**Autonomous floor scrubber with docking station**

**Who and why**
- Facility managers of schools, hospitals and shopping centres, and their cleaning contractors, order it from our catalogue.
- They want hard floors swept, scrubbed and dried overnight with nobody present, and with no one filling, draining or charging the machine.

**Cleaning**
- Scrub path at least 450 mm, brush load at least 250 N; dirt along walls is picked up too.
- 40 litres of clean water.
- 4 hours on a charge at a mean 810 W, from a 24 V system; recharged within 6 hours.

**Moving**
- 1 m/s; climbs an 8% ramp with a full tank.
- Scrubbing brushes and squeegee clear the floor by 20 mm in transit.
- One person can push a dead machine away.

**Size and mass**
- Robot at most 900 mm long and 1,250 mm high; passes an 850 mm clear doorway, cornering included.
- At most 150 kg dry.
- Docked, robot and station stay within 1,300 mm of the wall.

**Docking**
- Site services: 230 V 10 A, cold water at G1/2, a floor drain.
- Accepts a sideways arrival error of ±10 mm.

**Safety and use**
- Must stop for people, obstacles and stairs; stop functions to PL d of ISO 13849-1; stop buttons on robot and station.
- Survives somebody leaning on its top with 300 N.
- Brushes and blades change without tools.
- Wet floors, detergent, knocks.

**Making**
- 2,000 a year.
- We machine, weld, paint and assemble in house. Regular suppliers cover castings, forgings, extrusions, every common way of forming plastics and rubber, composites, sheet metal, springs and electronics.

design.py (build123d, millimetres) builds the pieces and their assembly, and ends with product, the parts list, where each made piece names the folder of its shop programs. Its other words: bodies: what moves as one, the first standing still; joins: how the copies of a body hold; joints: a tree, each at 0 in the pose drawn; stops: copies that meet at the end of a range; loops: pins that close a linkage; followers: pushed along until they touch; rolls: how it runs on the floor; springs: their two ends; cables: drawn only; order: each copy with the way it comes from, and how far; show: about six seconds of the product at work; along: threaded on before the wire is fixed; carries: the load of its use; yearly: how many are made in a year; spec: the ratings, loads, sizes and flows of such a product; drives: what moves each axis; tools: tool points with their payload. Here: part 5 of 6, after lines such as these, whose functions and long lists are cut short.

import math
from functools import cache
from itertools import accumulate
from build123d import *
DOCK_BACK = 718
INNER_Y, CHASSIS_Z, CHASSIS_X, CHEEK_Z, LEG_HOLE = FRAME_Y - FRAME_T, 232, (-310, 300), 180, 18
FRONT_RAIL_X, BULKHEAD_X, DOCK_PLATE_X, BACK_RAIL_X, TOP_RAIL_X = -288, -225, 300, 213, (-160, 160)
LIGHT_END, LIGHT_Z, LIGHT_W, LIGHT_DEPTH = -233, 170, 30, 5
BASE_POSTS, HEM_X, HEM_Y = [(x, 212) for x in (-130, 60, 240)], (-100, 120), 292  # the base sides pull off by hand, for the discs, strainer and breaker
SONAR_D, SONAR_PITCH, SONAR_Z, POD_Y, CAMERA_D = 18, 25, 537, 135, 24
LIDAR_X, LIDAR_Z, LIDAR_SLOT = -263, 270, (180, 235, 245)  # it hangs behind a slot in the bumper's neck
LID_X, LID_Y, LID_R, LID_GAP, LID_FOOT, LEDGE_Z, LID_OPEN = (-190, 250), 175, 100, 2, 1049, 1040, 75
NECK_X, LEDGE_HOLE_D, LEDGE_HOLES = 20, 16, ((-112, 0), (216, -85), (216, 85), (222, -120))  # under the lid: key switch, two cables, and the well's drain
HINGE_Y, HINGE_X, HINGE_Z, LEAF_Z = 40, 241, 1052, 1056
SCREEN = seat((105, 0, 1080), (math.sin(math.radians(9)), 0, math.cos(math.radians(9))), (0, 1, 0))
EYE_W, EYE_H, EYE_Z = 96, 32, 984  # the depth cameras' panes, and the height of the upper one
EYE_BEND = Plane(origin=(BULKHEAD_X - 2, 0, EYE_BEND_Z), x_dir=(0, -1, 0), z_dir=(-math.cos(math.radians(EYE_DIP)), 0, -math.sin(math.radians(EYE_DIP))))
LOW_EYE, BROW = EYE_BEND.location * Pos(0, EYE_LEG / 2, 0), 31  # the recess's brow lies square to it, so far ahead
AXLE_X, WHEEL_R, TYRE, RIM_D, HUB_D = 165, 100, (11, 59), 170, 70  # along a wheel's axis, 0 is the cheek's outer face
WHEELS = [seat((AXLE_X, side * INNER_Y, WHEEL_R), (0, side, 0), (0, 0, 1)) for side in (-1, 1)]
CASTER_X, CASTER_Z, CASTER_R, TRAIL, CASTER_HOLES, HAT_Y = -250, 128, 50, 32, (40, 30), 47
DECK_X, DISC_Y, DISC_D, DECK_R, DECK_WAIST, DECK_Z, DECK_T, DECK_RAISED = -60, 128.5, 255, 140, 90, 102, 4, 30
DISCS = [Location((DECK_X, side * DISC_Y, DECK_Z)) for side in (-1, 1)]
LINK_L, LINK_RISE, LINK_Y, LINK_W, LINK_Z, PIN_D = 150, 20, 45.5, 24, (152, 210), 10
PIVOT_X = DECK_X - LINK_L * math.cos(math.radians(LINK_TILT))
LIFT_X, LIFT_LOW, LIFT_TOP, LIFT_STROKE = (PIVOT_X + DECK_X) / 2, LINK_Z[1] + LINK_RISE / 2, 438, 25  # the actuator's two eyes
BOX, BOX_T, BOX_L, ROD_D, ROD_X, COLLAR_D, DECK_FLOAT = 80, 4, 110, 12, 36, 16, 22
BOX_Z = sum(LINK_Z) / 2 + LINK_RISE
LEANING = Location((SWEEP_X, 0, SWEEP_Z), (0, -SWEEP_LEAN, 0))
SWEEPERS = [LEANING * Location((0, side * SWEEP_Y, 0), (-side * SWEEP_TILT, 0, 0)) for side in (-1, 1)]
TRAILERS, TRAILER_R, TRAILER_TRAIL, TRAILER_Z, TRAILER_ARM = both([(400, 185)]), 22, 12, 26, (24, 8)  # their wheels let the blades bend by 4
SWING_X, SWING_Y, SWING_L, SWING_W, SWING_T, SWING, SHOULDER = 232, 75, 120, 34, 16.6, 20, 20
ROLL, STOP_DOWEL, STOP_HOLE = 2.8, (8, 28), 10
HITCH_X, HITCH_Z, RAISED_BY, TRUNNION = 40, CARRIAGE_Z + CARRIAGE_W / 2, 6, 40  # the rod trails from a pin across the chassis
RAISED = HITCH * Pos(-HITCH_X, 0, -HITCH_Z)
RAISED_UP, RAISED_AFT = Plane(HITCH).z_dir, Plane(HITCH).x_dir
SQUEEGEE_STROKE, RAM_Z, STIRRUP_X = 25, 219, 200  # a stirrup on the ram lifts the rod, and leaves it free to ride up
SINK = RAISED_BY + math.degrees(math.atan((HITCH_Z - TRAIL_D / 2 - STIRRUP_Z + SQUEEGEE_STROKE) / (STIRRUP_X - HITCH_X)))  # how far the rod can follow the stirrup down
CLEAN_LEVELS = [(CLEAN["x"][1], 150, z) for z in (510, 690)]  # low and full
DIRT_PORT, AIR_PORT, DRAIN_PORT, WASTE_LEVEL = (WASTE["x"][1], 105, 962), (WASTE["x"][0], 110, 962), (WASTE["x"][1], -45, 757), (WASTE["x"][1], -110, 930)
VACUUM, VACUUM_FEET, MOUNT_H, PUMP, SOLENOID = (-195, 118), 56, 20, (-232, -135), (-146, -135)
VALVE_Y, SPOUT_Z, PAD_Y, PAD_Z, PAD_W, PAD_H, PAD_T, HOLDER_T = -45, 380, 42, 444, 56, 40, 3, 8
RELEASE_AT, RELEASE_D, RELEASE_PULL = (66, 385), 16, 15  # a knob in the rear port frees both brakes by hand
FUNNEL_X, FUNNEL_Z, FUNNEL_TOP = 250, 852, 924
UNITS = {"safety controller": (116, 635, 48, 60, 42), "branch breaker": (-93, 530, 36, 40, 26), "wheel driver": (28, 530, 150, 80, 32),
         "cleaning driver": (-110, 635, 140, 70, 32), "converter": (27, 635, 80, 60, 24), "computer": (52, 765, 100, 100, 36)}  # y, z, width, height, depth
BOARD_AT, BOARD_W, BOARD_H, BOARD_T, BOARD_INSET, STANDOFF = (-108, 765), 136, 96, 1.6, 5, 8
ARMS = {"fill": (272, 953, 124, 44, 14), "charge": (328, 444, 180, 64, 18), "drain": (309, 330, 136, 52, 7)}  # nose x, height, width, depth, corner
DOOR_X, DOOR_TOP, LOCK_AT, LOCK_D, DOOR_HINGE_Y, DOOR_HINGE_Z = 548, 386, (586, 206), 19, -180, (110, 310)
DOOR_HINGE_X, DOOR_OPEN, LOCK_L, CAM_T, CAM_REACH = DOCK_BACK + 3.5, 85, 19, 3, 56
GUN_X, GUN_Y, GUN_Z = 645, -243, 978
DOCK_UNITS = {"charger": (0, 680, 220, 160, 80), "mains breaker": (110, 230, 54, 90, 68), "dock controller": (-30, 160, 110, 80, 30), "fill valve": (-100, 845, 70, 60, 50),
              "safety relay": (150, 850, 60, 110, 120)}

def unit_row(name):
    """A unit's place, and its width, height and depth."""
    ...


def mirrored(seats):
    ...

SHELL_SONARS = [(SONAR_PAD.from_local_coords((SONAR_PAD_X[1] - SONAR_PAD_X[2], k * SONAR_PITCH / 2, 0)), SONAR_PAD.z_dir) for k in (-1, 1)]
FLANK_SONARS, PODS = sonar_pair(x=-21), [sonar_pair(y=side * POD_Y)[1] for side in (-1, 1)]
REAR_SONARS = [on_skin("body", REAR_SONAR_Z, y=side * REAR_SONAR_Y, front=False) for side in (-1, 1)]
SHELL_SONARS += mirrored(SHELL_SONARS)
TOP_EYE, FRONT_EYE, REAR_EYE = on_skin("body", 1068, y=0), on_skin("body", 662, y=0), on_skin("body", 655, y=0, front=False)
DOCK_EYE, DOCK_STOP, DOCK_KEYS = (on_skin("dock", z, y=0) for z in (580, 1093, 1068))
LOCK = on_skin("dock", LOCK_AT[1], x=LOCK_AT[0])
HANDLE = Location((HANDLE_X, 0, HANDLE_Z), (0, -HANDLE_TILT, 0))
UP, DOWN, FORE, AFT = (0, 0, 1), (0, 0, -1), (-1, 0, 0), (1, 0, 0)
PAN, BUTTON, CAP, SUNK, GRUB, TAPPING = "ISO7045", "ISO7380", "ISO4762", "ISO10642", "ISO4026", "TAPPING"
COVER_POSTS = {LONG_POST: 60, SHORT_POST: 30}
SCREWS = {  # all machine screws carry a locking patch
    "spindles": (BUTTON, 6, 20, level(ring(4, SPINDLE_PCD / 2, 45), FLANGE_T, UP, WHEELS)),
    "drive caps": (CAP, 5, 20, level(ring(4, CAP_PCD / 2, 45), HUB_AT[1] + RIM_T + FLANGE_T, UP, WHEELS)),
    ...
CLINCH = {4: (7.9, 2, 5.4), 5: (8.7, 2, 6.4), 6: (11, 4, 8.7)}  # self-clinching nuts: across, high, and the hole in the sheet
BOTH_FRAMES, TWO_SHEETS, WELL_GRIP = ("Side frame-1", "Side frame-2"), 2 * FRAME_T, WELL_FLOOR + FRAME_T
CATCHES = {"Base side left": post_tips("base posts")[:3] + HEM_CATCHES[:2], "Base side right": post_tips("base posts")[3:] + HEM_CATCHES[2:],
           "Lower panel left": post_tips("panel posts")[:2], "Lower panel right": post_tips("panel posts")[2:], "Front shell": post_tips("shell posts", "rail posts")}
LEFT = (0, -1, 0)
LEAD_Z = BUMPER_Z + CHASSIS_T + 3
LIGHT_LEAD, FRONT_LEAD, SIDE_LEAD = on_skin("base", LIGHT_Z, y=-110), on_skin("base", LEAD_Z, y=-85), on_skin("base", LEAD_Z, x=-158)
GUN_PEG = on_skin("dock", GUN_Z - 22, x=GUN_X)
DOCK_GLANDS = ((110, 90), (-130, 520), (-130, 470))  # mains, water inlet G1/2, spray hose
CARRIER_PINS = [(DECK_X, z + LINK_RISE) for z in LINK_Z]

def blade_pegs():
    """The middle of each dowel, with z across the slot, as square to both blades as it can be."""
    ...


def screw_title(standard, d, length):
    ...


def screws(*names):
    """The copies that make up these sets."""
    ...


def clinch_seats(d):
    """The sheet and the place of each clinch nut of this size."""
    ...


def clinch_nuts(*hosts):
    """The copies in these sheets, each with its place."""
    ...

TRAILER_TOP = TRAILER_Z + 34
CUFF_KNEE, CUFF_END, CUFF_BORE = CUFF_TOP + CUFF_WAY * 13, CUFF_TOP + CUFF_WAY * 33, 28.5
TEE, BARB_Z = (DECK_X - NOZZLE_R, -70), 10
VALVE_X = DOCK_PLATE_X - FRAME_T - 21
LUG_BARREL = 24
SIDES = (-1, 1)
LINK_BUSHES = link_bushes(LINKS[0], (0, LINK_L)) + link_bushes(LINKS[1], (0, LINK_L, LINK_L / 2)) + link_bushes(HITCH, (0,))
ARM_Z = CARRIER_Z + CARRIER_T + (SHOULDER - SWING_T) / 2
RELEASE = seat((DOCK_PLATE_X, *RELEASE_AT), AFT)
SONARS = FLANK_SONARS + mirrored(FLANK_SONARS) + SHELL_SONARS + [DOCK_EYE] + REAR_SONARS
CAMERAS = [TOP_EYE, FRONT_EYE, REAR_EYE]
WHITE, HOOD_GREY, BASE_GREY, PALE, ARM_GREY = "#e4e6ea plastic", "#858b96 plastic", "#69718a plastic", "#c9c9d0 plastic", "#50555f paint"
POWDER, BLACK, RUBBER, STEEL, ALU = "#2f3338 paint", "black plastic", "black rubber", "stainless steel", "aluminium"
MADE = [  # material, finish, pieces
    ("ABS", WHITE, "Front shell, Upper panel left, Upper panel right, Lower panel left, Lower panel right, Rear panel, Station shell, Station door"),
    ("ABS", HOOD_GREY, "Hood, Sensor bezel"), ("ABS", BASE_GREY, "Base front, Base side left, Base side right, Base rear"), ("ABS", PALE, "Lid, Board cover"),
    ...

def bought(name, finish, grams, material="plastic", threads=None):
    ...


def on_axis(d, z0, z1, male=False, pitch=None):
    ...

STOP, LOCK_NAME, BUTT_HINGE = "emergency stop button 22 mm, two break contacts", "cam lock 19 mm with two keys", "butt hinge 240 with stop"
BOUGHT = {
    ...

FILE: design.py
    "Levelling foot": bought("levelling foot 40, M8", BLACK, 35, threads=[on_axis(8, 10, 55, True)]), "Fill spout": bought("elbow spout M14 x 1", STEEL, 30, "stainless steel", [on_axis(14, 0, -12, True, 1)]),
    "Spring contact": bought("sprung charging contact 40 A, M14 x 1", "brass", 35, "brass", [on_axis(14, 0, -20, True, 1)]),
    "Lock nut M14": bought("lock nut M14 x 1", "brass", 5, "brass", [on_axis(14, 0, 4, False, 1)]), "Keypad": bought("membrane keypad with four lamps", "#b9bcc6 plastic", 15),
    "Charger": bought("battery charger 230 V to 29 V 30 A, IP67, with enable input", ALU, 3200, "aluminium"), "Mains breaker": bought("residual-current breaker 230 V 10 A in a housing IP65", "white plastic", 300),
    "Dock controller": bought("dock controller 24 V with radio", BLACK, 220),
    "Safety relay": bought("safety relay 230 V 8 A, PL d, for a stop button with two contacts, in a housing IP65", "#d8b21e plastic", 300), "Fill valve": bought("solenoid valve G1/2 24 V 8 W with backflow preventer", "brass", 380, "brass"),
    "Gland": bought("bulkhead gland G1/2", BLACK, 20, threads=[on_axis(21, 0, -10, True, 1.814)]), "Gland nut": bought("lock nut G1/2", BLACK, 3, threads=[on_axis(21, 0, 5, False, 1.814)]),
    "Small grommet": bought("grommet for a hole of 20", RUBBER, 1, "rubber EPDM"), "Large grommet": bought("grommet for a hole of 24", RUBBER, 1.3, "rubber EPDM"),
    **{f"Door hinge {part}": bought(BUTT_HINGE, STEEL, 130, "stainless steel") for part in ("leaf", "flap")}, "Tray outlet": bought("flanged hose spigot 32", "#8a8d93 plastic", 12, "PVC"),
    "Cam lock": bought(LOCK_NAME, "chrome", 35, "zinc", [on_axis(LOCK_D, 0, -LOCK_L, True, 1)]), "Lock plug": bought(LOCK_NAME, "nickel", 38, "brass", [on_axis(4, -LOCK_L - 4.8, -LOCK_L + 6)]),
    "Cam lock nut": bought("lock nut M19 x 1", "zinc steel", 4, "steel", [on_axis(LOCK_D, 0, 4, False, 1)]), "Lock cam": bought("flat cam 56 for a square of 8", "zinc steel", 25, "steel"),
    "Hose hook": bought("self-adhesive hook", WHITE, 0.8), "Gun holder": bought("spray gun holder", WHITE, 15), "Spray gun": bought("hand spray gun", WHITE, 90),
    **{screw_title(*row[:3]): {"bought": f"{row[0]} {'M' * (row[0] != TAPPING)}{row[1]}x{row[2]}", "finish": STEEL, "material": "stainless steel"} for row in SCREWS.values()},
    screw_title(*SCREWS["pads"][:3]): {"bought": "ISO10642 M4x20", "finish": "brass", "material": "brass"},
    **{screw_title(kind, 4, 10): bought(f"spacer post 12 x {length}, M4 x 10", "zinc steel", 0.9 * length, "steel", [on_axis(4, 0, -10, True)]) for kind, length in COVER_POSTS.items()},
}
PIECES = {**{name: {"folder": name.lower().replace(" ", "_"), "material": material, "finish": finish} for material, finish, names in MADE for name in names.split(", ")}, **BOUGHT}


def copies(piece, *numbers):
    return [f"{piece}-{k}" for k in numbers]


def first(piece, count):
    return copies(piece, *range(1, count + 1))


def one(*pieces):
    return [f"{piece}-1" for piece in pieces]


def each(k, *pieces):
    return [f"{piece}-{k}" for piece in pieces]


def share(name, k, count=2):
    """The k-th of count equal runs of a set of screws."""
    names = screws(name)
    return names[(k - 1) * len(names) // count:k * len(names) // count]


HANDS, PIVOT = {1: "left", 2: "right"}, ("Pivot sleeve", "Pivot washer", "Lock nut M8")
BODIES = {
    "chassis": [],
    **{f"{hand} wheel": each(k, "Wheel shaft", "Wheel hub", "Lip seal", "Wheel rim", "Tyre", "Drive cap") + copies("Bearing outer ring", 2 * k - 1, 2 * k) + share("drive caps", k) + share("wheel shafts", k) for k, hand in HANDS.items()},
    "caster fork": one("Caster fork"), "caster wheel": one("Caster wheel"),
    "lower link": one("Deck link") + first("Link bush", 4),
    "upper link": ["Deck link-2", "Short pin-3", *copies("Link bush", *range(5, 11)), *copies("E-clip", 9, 10), *first("Pin spacer", 2)],
    "deck actuator": one("Deck actuator"), "deck ram": one("Deck ram"),
    "deck carrier": one("Deck carrier") + first("Rod bush", 4) + first("Short pin", 2) + copies("E-clip", 5, 6, 7, 8),
    "deck": one("Deck plate", "Splash skirt", "Hose tee") + [c for piece in ("Deck rod", "Deck spring", "Rod washer", "Skirt band", "Brush gearmotor", "Nozzle", "Nozzle nut") for c in first(piece, 2)]
    + copies("Pivot washer", 6, 7) + screws("brush motors", "skirt", "deck rods", "deck rod ends"),
    **{f"{hand} disc": each(k, "Brush shaft", "Brush hub", "Hub washer", "Scrub disc", "Disc ring") + copies("Magnet", 3 * k - 2, 3 * k - 1, 3 * k) + share("brush hubs", k) + share("dogs", k) for k, hand in HANDS.items()},
    **{f"{hand} side brush": each(k, "Sweeper shaft", "Side brush") for k, hand in HANDS.items()},
    "squeegee ram": one("Squeegee ram", "Lift stirrup") + screws("stirrup"),
    "trailing rod": one("Trunnion", "Carriage rod", "Stop dowel") + copies("Link bush", 11, 12) + ["Pivot washer-5"] + screws("carriage"),
    "carriage": one("Carriage") + copies("Arm bush", 9, 10) + each(1, *PIVOT) + each(2, *PIVOT) + screws("swing roots"),
    **{f"{hand} swing arm": each(k, "Swing arm") + copies("Arm bush", *range(4 * k - 3, 4 * k + 1)) for k, hand in HANDS.items()},
    "squeegee": one("Squeegee carrier", "Squeegee beam", "Squeegee core", "Front blade", "Rear blade", "Suction cuff") + first("Blade peg", 2) + each(3, *PIVOT) + each(4, *PIVOT)
    + [c for piece in ("Swing buffer", "Trailer stem", "Nut M8", "Washer M6", "Wing nut", "Star knob") for c in first(piece, 2)] + screws("swing pins", "core"),
    **{f"trailer {part} {k}": each(k, f"Trailer {part}") for k in (1, 2) for part in ("fork", "wheel")},
    "release knob": one("Release knob"),
    "lid": one("Lid", "Touch screen", "Stop button", "Stop nut", "Left hinge flap", "Right hinge flap") + screws("lid", "cords"),
    "station": one("Station shell", "Station frame", "Station floor", "Station spine", "Fill arm", "Charge arm", "Drain arm", "Fill nose", "Charge nose", "Fill spout", "Keypad", "Charger",
                   "Mains breaker", "Dock controller", "Fill valve", "Safety relay", "Earth stud", "Tray outlet", "Door hinge leaf", "Gun holder", "Spray gun")
    + list(clinch_nuts("Station frame-1", "Station floor-1", *first("Wall bracket", 2)))
    + [c for piece in ("Wall bracket", "Drain nose", "Spring contact", "Marker", "Hose hook") for c in first(piece, 2)] + first("Levelling foot", 4) + each(2, "Stop button", "Stop nut") + ["Sonar-9"]
    + [c for piece in ("Gland", "Gland nut", "Lock nut M14") for c in first(piece, 3)] + copies("Nut M8", *range(3, 11)) + copies("Nut M4", 7, 8) + copies("Small grommet", 2, 3)
    + screws("dock floor", "wall brackets", "dock units", "dock shell", "door hinge", "spine", *[f"{name} {part}" for name in ARMS for part in ("arm", "nose")]),
    "station door": one("Station door", "Door hinge flap", "Cam lock", "Cam lock nut") + copies("Nut M4", 5, 6) + screws("door"),
    "lock plug": one("Lock plug", "Lock cam") + screws("lock cam"),
}


def joined(how, host, *guests):
    return [[guest, host, how] for guest in guests]


CATCH_COVERS = [cover for cover, seats in CATCHES.items() for _ in seats]
CATCH_STEEL = [steel for k in (1, 2) for steel in share("base posts", k) + one("Bumper frame") * len(HEM_X)] + screws("panel posts", "shell posts", "rail posts")
CATCH_MAGNETS = copies("Magnet", *range(7, 7 + len(CATCH_COVERS)))
JOINS = [
    *[join for k in (1, 2) for join in [
        *joined("snap", f"Spindle-{k}", f"Circlip-{k}"), *joined("snap", f"Sweeper shaft-{k}", f"Side brush-{k}"),
        *joined("press", f"Wheel hub-{k}", f"Lip seal-{k}", *copies("Bearing outer ring", 2 * k - 1, 2 * k)), *joined("glue", f"Wheel rim-{k}", f"Tyre-{k}"),
        *joined("press", f"Swing arm-{k}", *copies("Arm bush", *range(4 * k - 3, 4 * k + 1))), *joined("press", f"Handle socket-{k}", f"Dowel-{k}")]],
    *joined("press", "Deck link-1", *first("Link bush", 4)), *joined("press", "Deck link-2", *copies("Link bush", *range(5, 11))),
    *[[f"E-clip-{k + 1}", (first("Long pin", 2) + first("Short pin", 4) + ["Long pin-3"])[k // 2], "snap"] for k in range(14)],
    *joined("press", "Deck carrier-1", *first("Rod bush", 4)), *joined("press", "Carriage-1", *copies("Arm bush", 9, 10)),
    *joined("press", "Trunnion-1", "Carriage rod-1", *copies("Link bush", 11, 12)), *joined("press", "Carriage rod-1", "Stop dowel-1"), *joined("press", "Chassis-1", *first("Stud M6", 8)),
    *joined("press", "Squeegee core-1", *first("Blade peg", 2)),
    *[join for magnet, cover, steel in zip(CATCH_MAGNETS, CATCH_COVERS, CATCH_STEEL) for join in ([magnet, f"{cover}-1", "glue"], [magnet, steel, "magnet"])],
    *[[f"Tank mount-{k + 1}", BOTH_FRAMES[k // 2 % 2], "snap"] for k in range(8)],
    *joined("glue", "Deck plate-1", "Hose tee-1"),  # it is tied to a self-adhesive mount
    *joined("press", "Squeegee beam-1", "Suction cuff-1"), *joined("press", "Drain elbow-1", "Dip elbow-1"),
    *joined("glue", "Handle-1", *first("Handle insert", 2)), *joined("press", "Bulkhead-1", *first("Standoff", 4)), *joined("press", "Station frame-1", "Earth stud-1"),
    *[[f"Clinch nut M{d}-{k}", host, "press"] for d in CLINCH for k, (host, _) in enumerate(clinch_seats(d), 1)],
    *[[f"Magnet-{k + 1}", f"{piece}-{k // 3 + 1}", how] for k in range(6) for piece, how in (("Brush hub", "glue"), ("Disc ring", "magnet"))],
    *[[f"Foam pad-{k}", f"Battery clamp-{k}", "glue"] for k in (1, 2)],
    *joined("press", "Vacuum motor-1", "Muffler-1"),  # a hose clip holds it
    *joined("press", "Clean tank-1", *first("Switch seal", 2)), *joined("press", "Waste tank-1", "Switch seal-3"),  # each goes in slack, and its nut then swells it in and behind the wall
    *joined("glue", "Drain arm-1", "Tray outlet-1", *first("Drain nose", 2)),  # bedded in sealant
    *joined("weld", "Clean tank-1", *first("Tank boss", 4), "Fill elbow-1", *first("Tank barb", 2)),  # spin welds
    *joined("weld", "Waste tank-1", *copies("Tank boss", 5, 6, 7, 8), *first("Tank elbow", 2), "Drain elbow-1"),
    *joined("snap", "Chassis-1", "Small grommet-1", *first("Large grommet", 2)), *joined("snap", "Fill arm-1", "Small grommet-2"), *joined("snap", "Charge arm-1", "Small grommet-3"),
    *joined("press", "Tank cap-1", "Cap gasket-1"), *joined("press", "Hood-1", "Cap gasket-2"), *joined("press", "Waste tank-1", *first("Cap gasket", 2)),
    *joined("snap", "Hood-1", *first("Sealing grommet", 2)), *joined("glue", "Hood-1", "Well drain-1"), *joined("glue", "Sensor bezel-1", "Camera pane-2"), *joined("glue", "Front shell-1", "Hood seal-1"),
    *joined("glue", "Hood-1", "Sensor bezel-1", "Camera pane-1", *first("Lid buffer", 2)), *joined("glue", "Lid-1", "Touch screen-1"),
    *joined("glue", "Base front-1", "LED strip-1", "Light diffuser-1", "Front safety edge-1"),
    *joined("glue", "Base side left-1", "Left safety edge-1"), *joined("glue", "Base side right-1", "Right safety edge-1"),
    *joined("snap", "Upper panel left-1", *first("Sonar", 2)), *joined("snap", "Upper panel right-1", *copies("Sonar", 3, 4)),
    *joined("snap", "Front shell-1", *copies("Sonar", 5, 6, 7, 8), *first("Sonar pod", 2), "Camera-2"), *joined("snap", "Hood-1", "Camera-1"), *joined("snap", "Rear panel-1", "Camera-3", *copies("Sonar", 10, 11)),
    *joined("glue", "Upper panel left-1", *first("Hose clip", 2)), *[["Drain hose-1", clip, "clamp"] for clip in first("Hose clip", 2)], *joined("press", "Drain hose-1", "Hose elbow-1"),  # with a hose clip
    *joined("snap", "Station shell-1", "Sonar-9", "Gun holder-1"), *joined("glue", "Station shell-1", "Keypad-1", *first("Marker", 2), *first("Hose hook", 2)), *joined("rests", "Gun holder-1", "Spray gun-1"),
]
ACROSS = (0, 1, 0)


def raised(*point):
    return (RAISED * Pos(*point)).position


def joint(name, on, moves, at, axis, kind="hinge", **more):
    return {"name": name, "type": kind, "on": on, "moves": moves, "at": list(at), "axis": list(axis), **more}


JOINTS = [
    *[joint(f"{hand} wheel", "chassis", f"{hand} wheel", (WHEELS[k - 1] * Pos(0, 0, sum(TYRE) / 2)).position, ACROSS) for k, hand in HANDS.items()],
    joint("caster swivel", "chassis", "caster fork", (CASTER_X, 0, CASTER_Z - 15), UP), joint("caster roll", "caster fork", "caster wheel", (CASTER_X + TRAIL, 0, CASTER_R), ACROSS),
    joint("actuator tilt", "chassis", "deck actuator", (LIFT_X, 0, LIFT_TOP), ACROSS),
    joint("deck lift", "deck actuator", "deck ram", (LIFT_X, 0, LIFT_LOW + 90), DOWN, "slide", range=[0, LIFT_STROKE]),
    joint("upper link", "chassis", "upper link", (PIVOT_X, 0, LINK_Z[1]), ACROSS), joint("lower link", "chassis", "lower link", (PIVOT_X, 0, LINK_Z[0]), ACROSS),
    joint("carrier pivot", "upper link", "deck carrier", (DECK_X, 0, CARRIER_PINS[1][1]), ACROSS),
    joint("deck float", "deck carrier", "deck", (DECK_X, 0, BOX_Z), UP, "slide", range=[0, DECK_FLOAT], after={"deck lift": LIFT_STROKE}),
    *[joint(f"{hand} disc", "deck", f"{hand} disc", DISCS[k - 1].position, UP) for k, hand in HANDS.items()],
    *[joint(f"{hand} side brush", "chassis", f"{hand} side brush", SWEEPERS[k - 1].position, Plane(SWEEPERS[k - 1]).z_dir) for k, hand in HANDS.items()],
    joint("squeegee lift", "chassis", "squeegee ram", (SWING_X, 0, CHASSIS_Z + 40), DOWN, "slide", range=[0, SQUEEGEE_STROKE]),
    joint("squeegee float", "chassis", "trailing rod", (HITCH_X, 0, HITCH_Z), ACROSS, range=[0, round(SINK, 1)]),
    joint("squeegee roll", "trailing rod", "carriage", raised(SWING_X, 0, HITCH_Z), RAISED_AFT, range=[-ROLL, ROLL], after={"squeegee lift": 10}, holds_by="load"),  # the floor sets it; raised, the level posts do
    joint("squeegee swing", "carriage", "left swing arm", raised(SWING_X, -SWING_Y, ARM_Z + SWING_T / 2), RAISED_UP, range=[-SWING, SWING], holds_by="load"),  # the floor's drag swings it between its buffers
    joint("right swing arm", "carriage", "right swing arm", raised(SWING_X, SWING_Y, ARM_Z + SWING_T / 2), RAISED_UP),
    joint("squeegee pivot", "left swing arm", "squeegee", raised(SWING_X + SWING_L, -SWING_Y, ARM_Z + SWING_T / 2), RAISED_UP),
    *[j for k, (x, y) in enumerate(TRAILERS, 1) for j in (joint(f"trailer swivel {k}", "squeegee", f"trailer fork {k}", raised(x, y, TRAILER_TOP - 3), RAISED_UP),
                                                          joint(f"trailer roll {k}", f"trailer fork {k}", f"trailer wheel {k}", raised(x - TRAILER_TRAIL, y, TRAILER_Z), ACROSS))],
    joint("brake release", "chassis", "release knob", RELEASE.position, AFT, "slide", range=[0, RELEASE_PULL], holds_by=one("Brake release", "Release knob")),
    joint("lid", "chassis", "lid", (HINGE_X, 0, HINGE_Z), ACROSS, range=[0, LID_OPEN], holds_by=one("Left hinge leaf", "Left hinge flap")),
    joint("undock", "chassis", "station", (ARMS["charge"][0], 0, PAD_Z), AFT, "slide", range=[0, 900], loose=True),
    joint("station door", "station", "station door", (DOOR_HINGE_X, DOOR_HINGE_Y, sum(DOOR_HINGE_Z) / 2), UP, range=[0, DOOR_OPEN], after={"door lock": 90}, holds_by="hand"),
    joint("door lock", "station door", "lock plug", LOCK[0], LOCK[1], range=[0, 90], holds_by=one("Cam lock", "Lock plug")),
]
STOPS_MET = [("deck float", 0, "Rod washer-1", "Rod bush-1"), ("deck float", DECK_FLOAT, "Deck rod-1", "Rod bush-3"),
             *[("squeegee roll", side * ROLL, "Carriage-1", "Stop dowel-1") for side in SIDES], *[("brake release", at, "Release knob-1", "Brake release-1") for at in (0, RELEASE_PULL)],
             ("squeegee swing", SWING, "Swing arm-2", "Swing buffer-1"), ("squeegee swing", -SWING, "Swing arm-1", "Swing buffer-2"),
             ("lid", 0, "Lid-1", "Lid buffer-1"), ("lid", LID_OPEN, "Lid-1", "Left hinge leaf-1"),
             ("station door", 0, "Station door-1", "Station floor-1"), ("station door", DOOR_OPEN, "Door hinge flap-1", "Door hinge leaf-1"),
             ("door lock", 0, "Lock plug-1", "Cam lock-1"), ("door lock", 90, "Lock plug-1", "Cam lock-1")]


def drive(name, pair, rated, peak, speed, **more):
    return {"joint": name, "by": pair, "rated": rated, "peak": peak, "speed": speed, **more}


DRIVES = [
    *[drive(f"{hand} wheel", each(k, "Wheel gearmotor", "Wheel shaft"), 14, 40, 720, brake=True) for k, hand in HANDS.items()],
    *[drive(f"{hand} disc", each(k, "Brush gearmotor", "Brush shaft"), 11, 22, 1080) for k, hand in HANDS.items()],
    *[drive(f"{hand} side brush", each(k, "Sweeper motor", "Sweeper shaft"), 1.4, 3, 720) for k, hand in HANDS.items()],
    # The actuators have no brake of their own: their lead screws lock themselves
    drive("deck lift", one("Deck actuator", "Deck ram"), 750, 1000, 10, brake=True), drive("squeegee lift", one("Squeegee actuator", "Squeegee ram"), 500, 700, 15, brake=True),
]


# ---------------------------------------------------------------- order of assembly
def put(names, way=None, travel=60, **more):
    return {"put": [names] if isinstance(names, str) else names, **({"from": [round(v, 4) for v in way], "travel": travel} if way else {}), **more}


def group(name, *steps):
    return {"group": name, "steps": list(steps)}


def fasten(*names, only=None, travel=30):
    """A step for each direction from which the screws of these sets come."""
    ways = {}
    for name in names:
        for copy, at in zip(screws(name), SCREWS[name][3]):
            if only is None or copy in only:
                ways.setdefault(tuple(round(v, 4) + 0 for v in Plane(at).z_dir), []).append((copy, SCREWS[name][2]))
    return [put([copy for copy, _ in found], way, travel + max(length for _, length in found)) for way, found in ways.items()]


def clinched(sheet):
    """A sheet, and a step for each side from which nuts are pressed into it."""
    ways = {}
    for copy, at in clinch_nuts(sheet).items():
        ways.setdefault(tuple(round(v, 4) + 0 for v in Plane(at).z_dir), []).append(copy)
    return [put(sheet), *[put(nuts, way, 12) for way, nuts in ways.items()]]


def ready(sheet, *way, **more):
    """A sheet gets its nuts on the bench, and is then put in."""
    return [group(sheet.lower(), *clinched(sheet)), put(f"@{sheet.lower()}", *way, **more)]


def plugged(piece, seats, start=1):
    return [put(f"{piece}-{k}", n, 40) for k, (_, n) in enumerate(seats, start)]


def outward(k):
    return (0, SIDES[k - 1], 0)

def wheel_steps(k):
    out = outward(k)
    return [put(each(k, "Wheel gearmotor", "Wheel shaft"), path=[[0, -80 * out[1], 0], [0, 0, -160]]), put(f"Spindle-{k}", out, 90), *fasten("spindles", only=share("spindles", k)),
            group(f"hub {k}", put(f"Wheel hub-{k}"), put(each(2 * k - 1, "Bearing inner ring", "Bearing outer ring"), (0, -out[1], 0)), put(f"Lip seal-{k}", (0, -out[1], 0)),
                  put(f"Bearing spacer-{k}", out), put(each(2 * k, "Bearing inner ring", "Bearing outer ring"), out)),
            put(f"@hub {k}", out, 90), put(f"Circlip-{k}", out, 40),
            group(f"wheel {k}", put(f"Wheel rim-{k}"), put(f"Tyre-{k}", out)), put(f"@wheel {k}", out, 90), put(f"Drive cap-{k}", out), *fasten("drive caps", only=share("drive caps", k)),
            put(share("wheel shafts", k), DOWN, 110)]


def link_steps(k, start, count):
    return group(f"link {k}", put(f"Deck link-{k}"), *[put(f"Link bush-{n}", Plane(LINK_BUSHES[n - 1]).z_dir, 20) for n in range(start, start + count)])


def pinned(pin, clip):
    return [put(pin, LEFT, 130), put(copies("E-clip", clip, clip + 1), UP, 20)]


def sweeper_steps(k):
    up = Plane(SWEEPERS[k - 1]).z_dir
    return [group(f"sweeper {k}", *clinched(f"Sweeper bracket-{k}"), put(each(k, "Sweeper motor", "Sweeper shaft"), up), *fasten("sweeper motors", only=share("sweeper motors", k)),
                  put(f"Side brush-{k}", -up)),
            put(f"@sweeper {k}", -Plane(LEANING).z_dir, 200), *fasten("sweeper brackets", only=share("sweeper brackets", k))]


def frame_steps(k):
    return [group(f"side frame {k}", *clinched(f"Side frame-{k}"), put(copies("Wing post", 2 * k - 1, 2 * k), outward(k)), *fasten("wing posts", only=share("wing posts", k)),
                  put(copies("Tank mount", 2 * k - 1, 2 * k, 2 * k + 3, 2 * k + 4), outward(k), 20)),
            put(f"@side frame {k}", outward(k), 60)]


def clamp_steps(k):
    return [group(f"clamp {k}", put(f"Battery clamp-{k}"), put(f"Foam pad-{k}", outward(3 - k), 20)), put(copies("Clamp spacer", 2 * k - 1, 2 * k), outward(k), 20), put(f"@clamp {k}", outward(k))]


def tank_bosses(start):
    return [put(copies("Tank boss", start, start + 1), LEFT, 30), put(copies("Tank boss", start + 2, start + 3), ACROSS, 30)]


def tank_screws(name, start):
    """A spacer and a washer go into each rubber mount of a tank, and then its screws."""
    return [*[put(copies(piece, n + 2 * k - 2, n + 2 * k - 1), outward(k), 30) for k in (1, 2) for piece, n in (("Clamp spacer", start + 4), ("Rod washer", start + 2))], *fasten(name)]


def caught(cover, way, travel, *steps):
    """A cover gets its magnets on the bench, and is then pushed onto its posts."""
    magnets = [magnet for magnet, owner in zip(CATCH_MAGNETS, CATCH_COVERS) if owner == cover]
    return [group(cover.lower(), put(f"{cover}-1"), put(magnets, -Vector(way), 20), *steps), put(f"@{cover.lower()}", way, travel)]


def arm_steps(name, fittings=(), nuts=()):
    """An arm goes onto the frame, and its nose, with what that carries, onto the arm."""
    title = name.capitalize()
    nose = [group(f"{name} nose", put(f"{title} nose-1"), put(fittings, FORE), put(nuts, AFT, 30)), put(f"@{name} nose", FORE)] if fittings else [put(f"{title} nose-1", FORE)]
    return [put(f"{title} arm-1", FORE), *fasten(f"{name} arm"), *nose, *fasten(f"{name} nose")]


ORDER = [
    *clinched("Chassis-1"), put(first("Stud M6", 8), UP, 20), put(["Small grommet-1", *first("Large grommet", 2)], UP, 20), put(first("Shelf post", 2), UP), *fasten("post feet"), *wheel_steps(1), *wheel_steps(2),
    put(copies("Cliff sensor", 3, 4), DOWN), put(copies("Sensor nut", 3, 4), UP),
    put(one("Squeegee actuator", "Squeegee ram"), UP), *fasten("squeegee actuator"), put(first("Level post", 2), DOWN), *fasten("level posts"), put("Lift stirrup-1", DOWN, 150), *fasten("stirrup"), put("Hitch bracket-1", DOWN, 150), put(first("Lock nut M6", 4), DOWN, 30),
    group("trailing rod", put("Trunnion-1"), put("Link bush-11", LEFT, 20), put("Link bush-12", ACROSS, 20), put("Carriage rod-1", RAISED_AFT)), put("@trailing rod", -RAISED_AFT, 260), *pinned("Long pin-3", 13),
    *[group(f"swing arm {k}", put(f"Swing arm-{k}"), put(copies("Arm bush", 4 * k - 3, 4 * k - 2), RAISED_UP, 20), put(copies("Arm bush", 4 * k - 1, 4 * k), -RAISED_UP, 20),
            put(copies("Pivot sleeve", k, k + 2), RAISED_UP, 30)) for k in (1, 2)],
    group("carriage", put("Carriage-1"), put("Arm bush-9", -RAISED_AFT, 20), put("Arm bush-10", RAISED_AFT, 20), put("@swing arm 1", -RAISED_UP), put("@swing arm 2", -RAISED_UP),
          put(first("Pivot washer", 2), -RAISED_UP), *fasten("swing roots"), *[put(f"Lock nut M8-{k}", path=[[round(v, 3) for v in RAISED_UP * 16], [0, 40 * side, 0]]) for k, side in ((1, 1), (2, -1))],
          put("Squeegee carrier-1", -RAISED_UP), *fasten("swing pins"), put(copies("Pivot washer", 3, 4), RAISED_UP, 30), put(copies("Lock nut M8", 3, 4), RAISED_UP, 30), put(first("Swing buffer", 2), RAISED_UP, 30)),
    put("@carriage", RAISED_AFT, 120), put("Stop dowel-1", -RAISED_UP), put("Pivot washer-5", RAISED_AFT, 30), *fasten("carriage"),
    group("vacuum", put("Vacuum motor-1"), put(first("Rubber mount", 3), DOWN, 20)), put("@vacuum", UP), *fasten("vacuum"),
    link_steps(1, 1, 4), link_steps(2, 5, 6),
    group("caster", put("Caster bracket-1"), put(one("Caster plate", "Caster fork", "Caster wheel"), DOWN, 120), *fasten("caster"), put(copies("Lock nut M8", 5, 6, 7, 8), UP, 30)),
    group("linkage", put("Deck carrier-1"), put(first("Rod bush", 2), UP, 20), put(copies("Rod bush", 3, 4), DOWN, 20),
          put("@link 1", FORE, 120), *pinned("Short pin-1", 5), put("@link 2", FORE, 120), *pinned("Short pin-2", 7),
          put(one("Deck actuator", "Deck ram"), UP), put(first("Pin spacer", 2), UP, 40), *pinned("Short pin-3", 9),
          *ready("Clevis-1", UP), put(copies("Pin spacer", 3, 4), FORE), *pinned("Short pin-4", 11),
          put("@caster", FORE, 90), *pinned("Long pin-1", 1), put("Long pin-2", LEFT, 130), put(copies("E-clip", 3, 4), AFT, 30)),
    group("deck", put("Deck plate-1"), put(first("Deck rod", 2), UP), put(copies("Pivot washer", 6, 7), DOWN), *fasten("deck rods"), put(first("Deck spring", 2), UP, 150), put(first("Nozzle", 2), UP, 30), put(first("Nozzle nut", 2), DOWN, 30), put("Hose tee-1", UP, 30),
          put("@linkage", UP, 150), put(first("Rod washer", 2), UP, 30), *fasten("deck rod ends"),
          *[put(each(k, "Brush gearmotor", "Brush shaft"), UP) for k in (1, 2)], *fasten("brush motors"), put("Splash skirt-1", DOWN, 90), put(first("Skirt band", 2), DOWN, 90), *fasten("skirt"),
          put(first("Brush hub", 2), DOWN, 90), put(first("Hub washer", 2), DOWN), *fasten("brush hubs", "dogs", travel=60), put(first("Magnet", 6), DOWN, 90)),
    put("@deck", DOWN, 450), *fasten("caster bracket"), *[put(each(k, "Scrub disc", "Disc ring"), DOWN, 90) for k in (1, 2)],
    *ready("Bumper stay-1", DOWN, 200), *ready("Bumper stay-2", DOWN, 200), put(copies("Lock nut M6", 5, 6, 7, 8), DOWN, 30),
    group("bumper frame", put("Bumper frame-1"), put(first("Cliff sensor", 2), DOWN), put(first("Sensor nut", 2), UP)), put("@bumper frame", DOWN, 130), *fasten("bumper stays"),
    *[put(screw, path=[[0, 180 * side, 0], [35, 0, 0], [0, 0, -120]]) for screw, side in zip(screws("bumper tabs"), SIDES)],
    *sweeper_steps(1), *sweeper_steps(2),
    put("Water pump-1", UP), put("Solenoid valve-1", UP), *fasten("pump", "solenoid"),
    *frame_steps(1), *frame_steps(2), *fasten("side frames"), *ready("Shelf-1", AFT, 520), *fasten("shelf", "clevis", "post tops"),
    put("Water strainer-1", LEFT), put(one("Contactor", "Breaker"), ACROSS), *fasten("strainer", "apron units"),
    group("clean tank", put("Clean tank-1"), *tank_bosses(1), put("Fill elbow-1", AFT), put("Tank barb-1", DOWN), put("Tank barb-2", UP), *[put(each(k, "Level switch", "Switch seal"), AFT, 80) for k in (1, 2)]),
    put("@clean tank", path=[[0, 0, 35], [540, 0, 0]]), *tank_screws("clean tank", 1),
    group("waste tank", put("Waste tank-1"), *tank_bosses(5), put(["Tank elbow-1", "Drain elbow-1"], AFT), put("Tank elbow-2", FORE), put(each(3, "Level switch", "Switch seal"), AFT, 80),
          put("Dip elbow-1", path=[[-20, 0, 0], [0, 0, 60], [NECK_X - DRAIN_PORT[0] + 55, -DRAIN_PORT[1], 0], [0, 0, 280]]),
          put("Dirt basket-1", path=[[-20, 0, 0], [NECK_X - DIRT_PORT[0] + 89, -DIRT_PORT[1], 0], [0, 0, 150]]),
          put("Float cage-1", path=[[20, 0, 0], [NECK_X - AIR_PORT[0] - 105, -AIR_PORT[1], 0], [0, 0, 170]]), put(first("Cap gasket", 2), UP, 50)),
    put("@waste tank", UP, 340), *tank_screws("waste tank", 5),
    group("front rail", *clinched("Rail-1"), *ready("Lidar bracket-1", AFT), *fasten("lidar bracket"), put("Lidar-1", DOWN), *fasten("lidar")),
    group("back rail", *clinched("Rail-2"), *ready("Funnel bracket-1", AFT), *fasten("funnel bracket"), put("Fill funnel-1", UP, 90), *fasten("funnel")),
    put("@front rail", FORE), put("@back rail", AFT), *ready("Top rail-1", UP), *ready("Top rail-2", UP), *fasten("rails", "top rails"),
    group("bulkhead", *clinched("Bulkhead-1"), put(first("Standoff", 4), AFT, 20), put("Control board-1", FORE), *fasten("board"), put("Board cover-1", FORE),
          put(one(*[name.capitalize() for name in UNITS]) + ["Depth camera-2"], FORE), *fasten("board cover", "units", "upper camera"),
          *ready("Camera bracket-1", FORE), *fasten("camera bracket"), put("Depth camera-1", EYE_BEND.z_dir), *fasten("lower camera")),
    put("@bulkhead", FORE, 120), *fasten("bulkhead"),
    group("pads", put("Pad holder-1"), put(first("Pad sleeve", 4), AFT, 20), put(first("Charge pad", 2), AFT), *fasten("pads"),
          put(first("Charge lug", 2), FORE, 20), put(first("Conical washer", 4), FORE, 20), put(first("Nut M4", 4), FORE, 20)),
    group("dock plate", *clinched("Dock plate-1"), put("Drain valve-1", FORE, 80), put("Charge guard-1", FORE), *fasten("drain valve", "rear units"), put("@pads", AFT), *fasten("pad holder"),
          put(one("Brake release", "Release knob"), AFT), put("Release nut-1", FORE)),
    put("@dock plate", AFT, 100), *fasten("dock plate"), put("Muffler-1", ACROSS), put("Battery-1", ACROSS, 440), *clamp_steps(1), *clamp_steps(2), *fasten("battery clamps"),
    group("core", put("Squeegee core-1"), put(first("Washer M6", 2), -RAISED_UP), *fasten("core"),
          *[put(f"Blade peg-{k}", Plane(RAISED * at).z_dir, 40) for k, at in enumerate(blade_pegs(), 1)], put("Front blade-1", -RAISED_AFT, 30), put("Rear blade-1", RAISED_AFT, 30)),
    group("squeegee", put("Squeegee beam-1"), put("@core", -RAISED_UP, 100), put(first("Wing nut", 2), RAISED_UP, 30),
          *[put(each(k, "Trailer stem", "Trailer fork", "Trailer wheel"), -RAISED_UP) for k in (1, 2)], put(first("Nut M8", 2), RAISED_UP, 30)),
    put("@squeegee", RAISED_AFT, 120), put(first("Star knob", 2), RAISED_UP, 30), put("Suction cuff-1", RAISED_UP, 22), *fasten("base posts", "panel posts", "shell posts", "rail posts"),
    group("bumper", put("Base front-1"), put("LED strip-1", FORE, 150), put("Light diffuser-1", FORE, 150), put("Front safety edge-1", FORE, 200)), put("@bumper", FORE, 260), *fasten("base front", travel=60),
    *caught("Base side left", LEFT, 200, put("Left safety edge-1", LEFT)), *caught("Base side right", ACROSS, 200, put("Right safety edge-1", ACROSS)),
    put("Base rear-1", AFT, 120), *fasten("base rear", travel=60),
    *caught("Front shell", FORE, 380, put("Hood seal-1", AFT, 300)), *fasten("front shell", travel=100), *plugged("Sonar", SHELL_SONARS, 5), *plugged("Sonar pod", PODS),
    put("Rear panel-1", AFT, 200), *fasten("rear panel", travel=100), *plugged("Sonar", REAR_SONARS, 10),
    group("left panel", put("Upper panel left-1"), put(first("Hose clip", 2), LEFT), put("Drain hose-1", LEFT), put("Hose elbow-1", ACROSS, 30)),
    put("@left panel", LEFT, 200), *caught("Lower panel left", LEFT, 200), put("Upper panel right-1", ACROSS, 200), *caught("Lower panel right", ACROSS, 200),
    *fasten("side panels", travel=100), *plugged("Sonar", SONARS[:4]),
    group("hood", put("Hood-1"), put("Key switch-1", UP), put("Key switch nut-1", DOWN, 40), put([*first("Sealing grommet", 2), "Well drain-1"], UP, 40)), put("@hood", UP, 400), *fasten("hood", travel=60),
    group("bezel", put("Sensor bezel-1"), put("Camera pane-2", -EYE_BEND.z_dir, 20)), put("@bezel", FORE), put("Camera pane-1", FORE, 30), *plugged("Camera", CAMERAS),
    put("Tank cap-1", UP, 90),
    *[step for k in (1, 2) for step in (group(f"socket {k}", put(f"Handle socket-{k}"), put(f"Dowel-{k}", outward(3 - k), 20)), put(f"@socket {k}", outward(k)))],
    group("handle", put("Handle-1"), put(first("Handle insert", 2), -Plane(HANDLE).x_dir, 40)), put("@handle", Plane(HANDLE).x_dir, 150), *fasten("handle"),
    *[put(one(f"{hand} hinge leaf", f"{hand} hinge flap"), UP) for hand in ("Left", "Right")], *fasten("hinges"), put(first("Lid buffer", 2), UP),
    group("lid", put("Lid-1"), put("Touch screen-1", Plane(SCREEN).z_dir), put("Stop button-1", UP), put("Stop nut-1", DOWN), *fasten("cords")), put("@lid", UP, 90), *fasten("lid"),
    group("station shell", put("Station shell-1"), put("Stop button-2", DOCK_STOP[1]), put("Stop nut-2", -DOCK_STOP[1]), put("Keypad-1", DOCK_KEYS[1], 20), put("Sonar-9", DOCK_EYE[1], 40),
          put(first("Marker", 2), FORE, 20), put(first("Hose hook", 2), LEFT, 20), put("Gun holder-1", GUN_PEG[1], 30)),
    group("door", put("Station door-1"), put(one("Cam lock", "Lock plug"), LOCK[1]), put("Cam lock nut-1", -LOCK[1], 30), put("Lock cam-1", -LOCK[1], 30), *fasten("lock cam"),
          put(one("Door hinge leaf", "Door hinge flap"), AFT), *fasten("door"), put(copies("Nut M4", 5, 6), FORE, 20)),
    group("station", *clinched("Station frame-1"), put("Earth stud-1", AFT, 30), put("Nut M4-7", FORE, 30), put("Nut M4-8", FORE, 30),
          *ready("Station floor-1", FORE), put("Station spine-1", AFT), *fasten("dock floor", "spine"),
          put(copies("Nut M8", 3, 4, 5, 6), DOWN), put(first("Levelling foot", 4), DOWN), put(copies("Nut M8", 7, 8, 9, 10), UP, 30), *ready("Wall bracket-1", AFT), *ready("Wall bracket-2", AFT), *fasten("wall brackets"),
          put(one(*[name.capitalize() for name in DOCK_UNITS]), FORE), *fasten("dock units"), put(first("Gland", 3), AFT), put(first("Gland nut", 3), FORE, 20), put("Drain nose-2", FORE),
          *arm_steps("drain"), *arm_steps("charge", first("Spring contact", 2), copies("Lock nut M14", 2, 3)), *arm_steps("fill", ["Fill spout-1"], ["Lock nut M14-1"]),
          put("Small grommet-2", DOWN, 20), put("Small grommet-3", UP, 20), put("Tray outlet-1", DOWN, 40),
          put("@station shell", FORE, 520), *fasten("dock shell"), put("@door", path=[[20, -8, 0], [0, -90, 0]]), *fasten("door hinge"), put("Spray gun-1", UP, 140)),
    put("@station", AFT, 300),
]

# ---------------------------------------------------------------- cables and hoses
BEND = 3.3  # diameters
RED, ORANGE, BLUE, GREY, CLEAR_HOSE, EARTH = "#b3261e rubber", "#d9772b rubber", "#2f6db3 rubber", "#8a8d93 rubber", "#c9d6dc rubber", "#7db52a rubber"


def cable(d, finish, *way):
    """A run through these corners, which it rounds; a body's name holds for the corners after it."""
    corners, body = [], "chassis"
    for item in way:
        if isinstance(item, str):
            body = item
        else:
            corners.append((body, Vector(item)))
    ways = [(b - a).normalized() for (_, a), (_, b) in zip(corners, corners[1:])]
    through = [(*corners[0], ways[0])]
    for (body, at), before, after in zip(corners[1:], ways, ways[1:]):
        half = math.radians(before.get_angle(after)) / 2
        reach, rise = BEND * d * math.tan(half), BEND * d * (1 / math.cos(half) - 1)
        through += [(body, at - before * reach, before), *[(body, at + (after - before).normalized() * rise, (before + after).normalized())] * (half > 0.4), (body, at + after * reach, after)] if half > 0.03 else [(body, at, after)]
    through.append((*corners[-1], ways[-1]))
    through = [b for a, b in zip([None, *through], through) if not a or (b[1] - a[1]).length > 2]
    return {"d": d, "finish": finish, "through": [[body, [round(v, 2) for v in at], [round(v, 4) for v in way]] for body, at, way in through]}


def socket(name, offset=0):
    """A place in a unit's row of sockets."""
    place, (_, height, _) = unit_row(name)
    return (place * Pos(-offset, -height / 2 - 5, 14)).position


def guard(k, z, x):
    """The k-th lead of the safety controller, which drops to z and goes forward to x."""
    at = socket("safety controller", 4.5 * k - 16)
    return at, (at.X, at.Y, z), (x, at.Y, z)


def plug(k):
    """The k-th lead along the control board's lower edge."""
    return BULKHEAD_X - 11, BOARD_AT[0] - 54 + 6 * k, BOARD_AT[1] - BOARD_H / 2


def out_of(place, depth, run=16, aside=0):
    """A lead that leaves the back of a sensor."""
    p, n = place
    return [p - n * length + n.cross(Vector(UP)).normalized() * aside for length in (depth, depth + run)]


def into(*lead, **more):
    return out_of(*lead, **more)[::-1]


def other_side(place):
    return mirrored([place])[0]


def spray_coil(turns=13, radius=20):
    """The spray gun's coiled hose, which hangs down the station's flank."""
    axis = Edge.make_spline([Vector(p) for p in ((GUN_X + radius, GUN_Y, 812), (694, GUN_Y, 680), (720, GUN_Y, 580), (746, GUN_Y + 10, 484))])
    points = [axis @ (k / 8 / turns) + Vector(-math.cos(k * math.pi / 4), math.sin(k * math.pi / 4), 0) * radius for k in range(8 * turns + 3)]
    coil = [["station", [round(v, 2) for v in b], [round(v, 4) for v in (c - a).normalized()]] for a, b, c in zip(points, points[1:], points[2:])]
    y, z = DOCK_GLANDS[2]
    tail = cable(6, WHITE, "station", (764, y - 36, z), (764, y, z), (DOCK_BACK, y, z))
    return {**tail, "through": [["station", [GUN_X, GUN_Y, GUN_Z - 116], DOWN], *coil[1:], *tail["through"]]}


# Rails: the battery gives 25.6 V once the key switch wakes it, 80 A through the breaker. Behind the contactor it feeds, by one lead of 16 mm2 a pole, the wheel driver
# (2 x 25 A, brakes, encoders) and the cleaning driver (two brushes and the vacuum, 3 x 20 A); a branch breaker of 10 A guards the thin lead to the control board's power stage
# (bridges for both actuators and the drain valve, transistors for pump, solenoid valve and side brushes). Its outlet of 15 A, ahead of the contactor, feeds the board's logic
# (2 A: LED strip, safety controller, and 5 V 1 A for the processor, sonars and switches) and the converter (12 V 8 A: computer, screen; from the computer 5 V for lidar and cameras).
# The safety controller reads both contacts of the stop button, the three safety edges and the four cliff sensors. It has two ways to stop: the contactor's coil, watched by the
# mirror contact, and both drivers' safe torque off. Either cuts the drives and lets the wheel brakes fall in; without power both water valves spring shut. The board can only
# ask it to close the contactor, and reads its state. The three level switches are inputs of the board. CAN joins computer, board and both drivers. The charge guard's diode
# keeps the pads dead to the touch.
# Station: 230 V 10 A through its breaker to the safety relay, which reads both contacts of the stop button, and on to the charger (29 V 30 A to the contacts once the dock controller enables it, and 24 V 1 A for that controller, which has
# valve, keypad and sonar). The earth has its own stud on the frame; the spray gun's branch leaves the valve ahead of its seat.
# Each hose is pushed over its spigot under a clip, and each lead ends in a keyed plug or a lug; they are drawn only up to spigot, socket or the board's edge
# The runs are tied to the frame, and the steel edges that they pass carry edge trim; neither ties nor trim are drawn
CABLES = [
    cable(32, BLACK, "squeegee", raised(*CUFF_END), "chassis", (272, 0, 224), (272, 0, 440), (272, 105, 580), (272, 105, 740), (235, 105, 880), (235, 105, 926)),  # suction: squeegee to waste tank, a stretch hose that follows lift and swing
    cable(32, BLACK, (-227, 110, 926), (-227, 110, 887), (-247, 173, 807), (-246, 170, 442)),  # air: waste tank to vacuum motor
    cable(25, CLEAR_HOSE, (FUNNEL_X, 0, 822), (FUNNEL_X, 0, 800), (280, 0, 734), (280, 0, 712)),  # fresh water: funnel to clean tank
    cable(32, BLACK, (VALVE_X, VALVE_Y, 721), (VALVE_X, VALVE_Y, SPOUT_Z + 50)),  # waste tank to drain valve
    cable(25, BLACK, (VALVE_X, -87, 400), (VALVE_X, -126, 400), (218, -250, 400), (43, -223, 400), (43, -223, 495)),  # drain valve's branch to the hand hose
    cable(12, CLEAR_HOSE, (-84, -135, 440), (-84, -135, 386), (-86, -227, 386), (-86, -227, 204)),  # clean tank to stop cock and strainer
    cable(12, CLEAR_HOSE, (-114, -227, 204), (-114, -227, 362), (-114, -135, 362), (-210, -135, 362), (-210, -135, 298)),  # strainer to pump
    cable(12, CLEAR_HOSE, (*LEDGE_HOLES[3], LEDGE_Z - 26), (*LEDGE_HOLES[3], 985), (240, -172, 900), (256, -172, 730), (311, -170, 580), (311, -170, 190)),  # the lid's well drains to the floor
    cable(12, CLEAR_HOSE, (215, -150, 746), (215, -150, 790), (284, -102, 790), (284, -102, 680), (309, -150, 570), (309, -150, 190)),  # the clean tank's vent, down behind the dock plate
    cable(10, CLEAR_HOSE, (-176, -135, 258), (-166, -135, 258)),  # pump to solenoid valve
    cable(10, CLEAR_HOSE, (-146, -113, 258), (-146, -76, 258), (-146, -76, 188), (-218, -76, 188), "deck", (-218, -70, 116), (-138, -70, 116)),  # valve to the deck, with a loop for the lift
    cable(10, CLEAR_HOSE, "deck", (TEE[0], -86, 116), (TEE[0], -112.5, 116)),  # tee to the nozzles
    cable(10, CLEAR_HOSE, "deck", (TEE[0], -54, 116), (TEE[0], 112.5, 116)),
    cable(8, RED, (60, 217, 383), (-16, 219, 383), socket("breaker", -6)),  # battery plus to breaker
    cable(8, RUBBER, (60, 217, 405), (-72, 217, 405), (-72, 217, 348), (-72, -34, 348), (-72, -34, 454), (-239, -34, 454), socket("wheel driver", -62)),  # battery minus to wheel driver
    cable(8, RED, socket("breaker", 6), (-28, 219, 226), (-84, 219, 226), socket("contactor", -16)),  # breaker to contactor
    cable(8, RED, socket("contactor"), (-100, 219, 390), (-100, 90, 390), (-100, 90, 446), (-239, 90, 446), socket("wheel driver", 62)),  # contactor to wheel driver
    cable(8, RUBBER, socket("wheel driver", -48), (-239, -20, 442), (-239, 36, 442), (-296, 36, 442), (-296, -52, 442), (-239, -52, 442), socket("cleaning driver", 58)),  # minus on to the cleaning driver
    cable(8, RED, socket("wheel driver", 48), (-239, 76, 432), (-296, 76, 432), (-296, -60, 432), (-239, -60, 432), socket("cleaning driver", 50)),  # plus on to the cleaning driver
    cable(8, RED, socket("wheel driver", -16), (-239, 12, 416), (-239, -87, 416), socket("branch breaker", 6)),  # plus to the branch breaker
    cable(8, ORANGE, socket("wheel driver", -30), (-239, -2, 454), (240, -2, 454), (240, -147, 454), (240, -147, 194), (165, -147, 194), (AXLE_X, -147, 156)),  # left wheel: phases, brake, encoder
    cable(8, ORANGE, socket("wheel driver", 30), (-239, 58, 442), (-296, 58, 442), (-296, 147, 442), (248, 147, 442), (248, 147, 192), (165, 147, 192), (AXLE_X, 147, 156)),  # right wheel
    cable(7, ORANGE, socket("cleaning driver", -56), (-239, -166, 335), (-239, -80, 335), (-88, -80, 335), (-88, -128, 335), (-60, -DISC_Y, 335), (-8, -DISC_Y, 335), "deck", (-8, -DISC_Y, 273), (-47, -DISC_Y, 273)),  # left brush motor, with a loop for the lift
    cable(7, ORANGE, socket("cleaning driver", 42), (-239, -68, 428), (-239, 128, 428), (-122, 128, 428), (-122, 128, 335), (-60, DISC_Y, 335), (-8, DISC_Y, 335), "deck", (-8, DISC_Y, 273), (-47, DISC_Y, 273)),  # right brush motor
    cable(7, ORANGE, socket("cleaning driver", 26), (-239, -84, 566), (-288, -84, 566), (-288, -84, 300), (-195, -84, 300), (VACUUM[0], VACUUM[1] - 48, 300)),  # vacuum motor
    cable(6, RED, (290, PAD_Y + LUG_BARREL, PAD_Z), (240, 66, 444), (240, 110, 444), (240, 110, 316), (283, 110, 316), socket("charge guard", -10)),  # charging, plus: pad to guard, and on to the battery
    cable(6, RED, socket("charge guard", 10), (283, 130, 316), (212, 130, 316), (212, 130, 397), (258, 130, 397), (258, 217, 397), (170, 217, 397)),
    cable(6, RUBBER, (290, LUG_BARREL - PAD_Y, PAD_Z), (250, -18, 444), (250, -18, 488), (250, 174, 488), (250, 174, 411), (250, 217, 411), (170, 217, 411)),  # charging, minus
    cable(6, RED, (60, 217, 393), (-58, 217, 393), (-58, 138, 393), (-58, 138, 450), (-284, 138, 450), (-284, 3, 450), (-284, 3, 574), (-239, 3, 574), socket("converter", -24)),  # both poles, fused, to the converter
    cable(4, GREY, (60, 217, 417), (-58, 217, 417), (-58, 246, 417), (-58, 246, 946), (-112, 246, 946), (-112, 196, 946), (-112, 196, 1022), (LEDGE_HOLES[0][0], 8, LEDGE_Z - 18)),  # the battery's remote input to the key switch
    cable(5, RED, socket("converter", 24), (-239, 51, 576), (-239, -18, 576), (-239, -18, 678), (-239, 90, 678), socket("computer", 38)),  # 12 V to the computer
    cable(4, RED, plug(18), (-236, -54, 684), (-236, 17, 684), (-268, 17, 684), (-268, 17, 584), (-239, 17, 584), socket("converter", -10)),  # 24 V ahead of the contactor to the board's logic
    cable(4, RED, plug(19.5), (-236, -45, 688), (-278, -45, 688), (-278, -99, 688), (-278, -99, 488), (-239, -99, 488), socket("branch breaker", -6)),  # 24 V behind the contactor to its power stage
    cable(4, RUBBER, plug(19), (-236, -48, 692), (-236, 18, 692), (-282, 18, 692), (-282, 18, 578), (-282, -76, 578), (-239, -76, 578), socket("cleaning driver", 34)),
    cable(4, BLUE, plug(17), (-236, -60, 694), (-268, -60, 694), (-268, 12, 694), (-239, 12, 694), socket("computer", -40)),  # CAN
    cable(4, BLUE, plug(8), (-236, -114, 674), (-236, -82, 674), (-268, -82, 674), (-268, -110, 674), (-268, -110, 580), (-239, -110, 580), socket("cleaning driver", 0)),
    cable(4, BLUE, socket("cleaning driver", 12), (-239, -98, 572), (-268, -98, 572), (-268, -98, 468), (-268, 28, 468), (-239, 28, 468), socket("wheel driver")),
    cable(4, GREY, *guard(0, 584, -270), (-270, 100, 678), (-270, -66, 678), (-236, -66, 678), plug(16)),  # the safety controller's supply, enable and state
    cable(4, GREY, *guard(1, 582, -274), (-274, 104.5, 466), (-274, 44, 466), (-239, 44, 466), socket("wheel driver", 16)),  # safe torque off; it goes on with the CAN lead
    cable(4, GREY, *guard(7, 574, -270), (-270, 219, 574), (-116, 219, 574), socket("contactor", 16)),  # contactor coil and mirror contact
    cable(3, GREY, *guard(3, 580, -298), (-298, 113.5, 236), (-320, 113.5, 236), (-320, 122, 140), (-335, 122, 124), (-335, 122, 100)),  # cliff sensors: cores for each of a pair, in one cable
    cable(3, GREY, (-335, 118, 100), (-335, 118, 130), (-335, -120, 130), (-335, -120, 100)),
    cable(3, GREY, *guard(5, 459, -239)[:2], (258, 122.5, 459), (258, 183, 459), (258, 183, 296), (280, 172, 296), (280, 172, 268)),
    cable(3, GREY, (280, 168, 268), (280, 168, 284), (209.5, 168, 284), (209.5, -170, 284), (280, -170, 284), (280, -170, 268)),
    *[cable(5, RUBBER, (DOCK_PLATE_X - 44, RELEASE_AT[0] + 3 * side, RELEASE_AT[1]), (220, RELEASE_AT[0] + 3 * side, RELEASE_AT[1]), *way, (249, side * 154, 300), (249, side * 154, 206),
            (AXLE_X, side * 67, 206), (AXLE_X, side * 67, 158)) for side, way in ((-1, [(220, 63, 424), (220, -154, 424), (249, -154, 360)]), (1, [(220, 154, 385), (249, 154, 340)]))],  # Bowden cables to the brakes' levers
    cable(4, RED, *guard(4, 586, -272), (-272, 118, 702), (-266, -208, 702), (244, -208, 702), (244, -208, 824), (244, -85, 824), (216, -85, 824), (216, -85, 1020), (216, -85, 1053), "lid", (160, -140, 1053), (-10, -140, 1074), (-10, 0, 1074), (-46, 0, 1074)),  # stop button, both contacts
    cable(5, GREY, socket("computer", 28), (-239, 80, 678), (-276, 80, 678), (-276, 210, 678), (216, 210, 678), (216, 210, 968), (252, 210, 968), (252, 85, 968), (216, 85, 968), (216, 85, 1020), (216, 85, 1054), "lid", (165, 140, 1054), (70, 140, 1062), (70, 107, 1077)),  # screen
    cable(4, GREY, plug(9), (-236, -108, 682), (-274, -108, 682), (-274, -108, 310), (-95, -108, 310), (-95, 0, 310), "deck actuator", (LIFT_X + 39, 0, LIFT_TOP - 112)),  # deck actuator
    cable(4, GREY, plug(10), (-236, -102, 700), (-264, -102, 700), (-264, 39, 700), (-264, 39, 458), (260, 39, 458), (260, 39, 296), (232, 39, 296), (SWING_X, 39, CHASSIS_Z + 80)),  # squeegee actuator
    cable(4, GREY, plug(5), (-236, -132, 674), (-290, -132, 674), (-290, -94, 674), (-290, -94, 306), (-290, -135, 306), (-262, -135, 306), (PUMP[0] - 30, PUMP[1], CHASSIS_Z + 50)),  # pump
    cable(4, GREY, plug(6), (-236, -126, 674), (-282, -126, 674), (-282, -98, 674), (-282, -98, 328), (-146, -98, 328), (-146, -135, 328), (*SOLENOID, CHASSIS_Z + 68)),  # solenoid valve
    cable(4, GREY, plug(7), (-236, -120, 678), (-264, -120, 678), (-264, -120, 462), (210, -120, 462), (210, -120, 325), (276, -120, 325), (VALVE_X, VALVE_Y - 34, 325)),  # drain valve
    cable(4, GREY, plug(2), (-236, -150, 674), (-236, -208, 674), (-236, -214, 190), (-296, -214, 200), (-296, -238, 196), *[(SWEEPERS[0] * Pos(0, 0, z)).position for z in (108, 98)]),  # side brushes
    cable(4, GREY, plug(13), (-236, -84, 680), (-285, -84, 680), (-285, -84, 570), (-285, 212, 570), (-285, 212, 222), (-296, 238, 200), *[(SWEEPERS[1] * Pos(0, 0, z)).position for z in (108, 98)]),
    cable(4, GREY, plug(4), (-236, -138, 674), (-282, -138, 674), (-282, -138, 554), (-282, -110, 554), (-282, -110, 236), (-318, -110, 236), (-318, -110, 168), *into(LIGHT_LEAD, LIGHT_DEPTH)),  # LED strip
    cable(3, GREY, *guard(2, 588, -296), (-296, -85, 588), (-296, -85, 236), (-320, -85, 236), (-320, -85, LEAD_Z), *into(FRONT_LEAD, 0)),  # safety edges; those of the base sides have a plug
    cable(3, GREY, *guard(2, 578, -261), (-261, -210, 578), (-157, -210, 578), (-157, -210, 138), (-157, -276, 138), (-157, -276, LEAD_Z), *into(SIDE_LEAD, 0, 10)),
    cable(3, GREY, *guard(6, 584, -276), (-276, 210, 584), (-192, 210, 584), (-192, 210, 138), (-157, 276, 138), (-157, 276, LEAD_Z), *into(other_side(SIDE_LEAD), 0, 10)),
    cable(4, GREY, plug(15), (-236, -72, 682), (-276, -72, 682), (-276, 30, 682), (-276, 30, 456), (268, 30, 456), (268, 154, 456), (268, 154, 510), (252, 154, CLEAN_LEVELS[0][2])),  # level switches: a pair of cores for each, in one cable
    cable(4, GREY, (252, 146, CLEAN_LEVELS[0][2]), (268, 146, 510), (268, 146, 690), (252, 146, CLEAN_LEVELS[1][2])),
    cable(4, GREY, (252, 154, CLEAN_LEVELS[1][2]), (268, 154, 690), (268, 154, 846), (268, -110, 846), (268, -110, 930), (213, *WASTE_LEVEL[1:])),
    cable(3, GREY, plug(1), (-236, -156, 684), (-264, -156, 684), (-264, -156, 547), (-264, -129, 547), *into(PODS[0], 20, 6, 4)),  # sonars, on one bus a side
    cable(3, GREY, *out_of(PODS[0], 20, 6, -4), (-268, -137, 548), (-268, -214, 548), (-213, -214, 548), *into(SHELL_SONARS[1], 20, 6, 4)),
    cable(3, GREY, *out_of(SHELL_SONARS[0], 20, 6, -4), (-206, -232, 523), (-206, -232, 549), (-25, -232, 549), *into(FLANK_SONARS[1], 20, 6, 4)),
    cable(3, GREY, plug(14), (-236, -78, 676), (-270, -78, 676), (-270, -78, 547), (-270, 137, 547), *into(PODS[1], 20, 6, 4)),
    cable(3, GREY, *out_of(PODS[1], 20, 6, -4), (-270, 129, 547), (-270, 129, 572), (-270, 210, 572), (-205, 210, 572), (-205, 210, 548), *into(SHELL_SONARS[3], 20, 6, 4)),
    cable(3, GREY, *out_of(SHELL_SONARS[2], 20, 6, -4), (-213, 210, 523), (-213, 210, 549), (-17, 210, 549), *into(other_side(FLANK_SONARS[1]), 20, 6, 4)),
    cable(3, GREY, plug(12), (-236, -90, 680), (-290, -90, 680), (-290, -90, 460), (288, -90, 460), (288, -92, 598), *into(REAR_SONARS[0], 20, 6, 4)),
    cable(3, GREY, *out_of(REAR_SONARS[0], 20, 14, -4), *into(REAR_SONARS[1], 20, 14)),
    cable(4, BLUE, socket("computer", -30), (-239, 22, 682), (-274, 22, 682), (-274, 22, 330), (-228, 22, 330), (-228, -28, 330), (-228, -28, 261), (-228, 0, 261), (LIDAR_X + 18, 0, LIDAR_Z - 9)),  # lidar
    cable(4, BLUE, socket("computer", -10), (-239, 42, 694), (-239, -8, 694), (-239, -8, 830), (-237, 20, 830), (LOW_EYE * Pos(-20, -12.5, 12)).position),  # depth cameras
    cable(4, BLUE, socket("computer", 0), (-239, 52, 690), (-239, 108, 690), (-239, 108, 832), (-237, 70, 832), (-237, 70, 950), (-237, 20, 950), (BULKHEAD_X - 12, 20, EYE_Z - 12.5)),
    cable(3, BLUE, socket("computer", 10), (-239, 62, 696), (-239, 113, 696), (-239, 113, 842), (-224, 78, 842), (-224, 78, 1008), (-224, 26, 1008), (-224, 26, 1061), TOP_EYE[0] - TOP_EYE[1] * 10 + Vector(0, CAMERA_D / 2, 0)),  # cameras
    cable(3, BLUE, socket("computer", -20), (-239, 32, 692), (-297, 32, 692), (-297, 32, 661), FRONT_EYE[0] - FRONT_EYE[1] * 10 + Vector(0, CAMERA_D / 2, 0)),
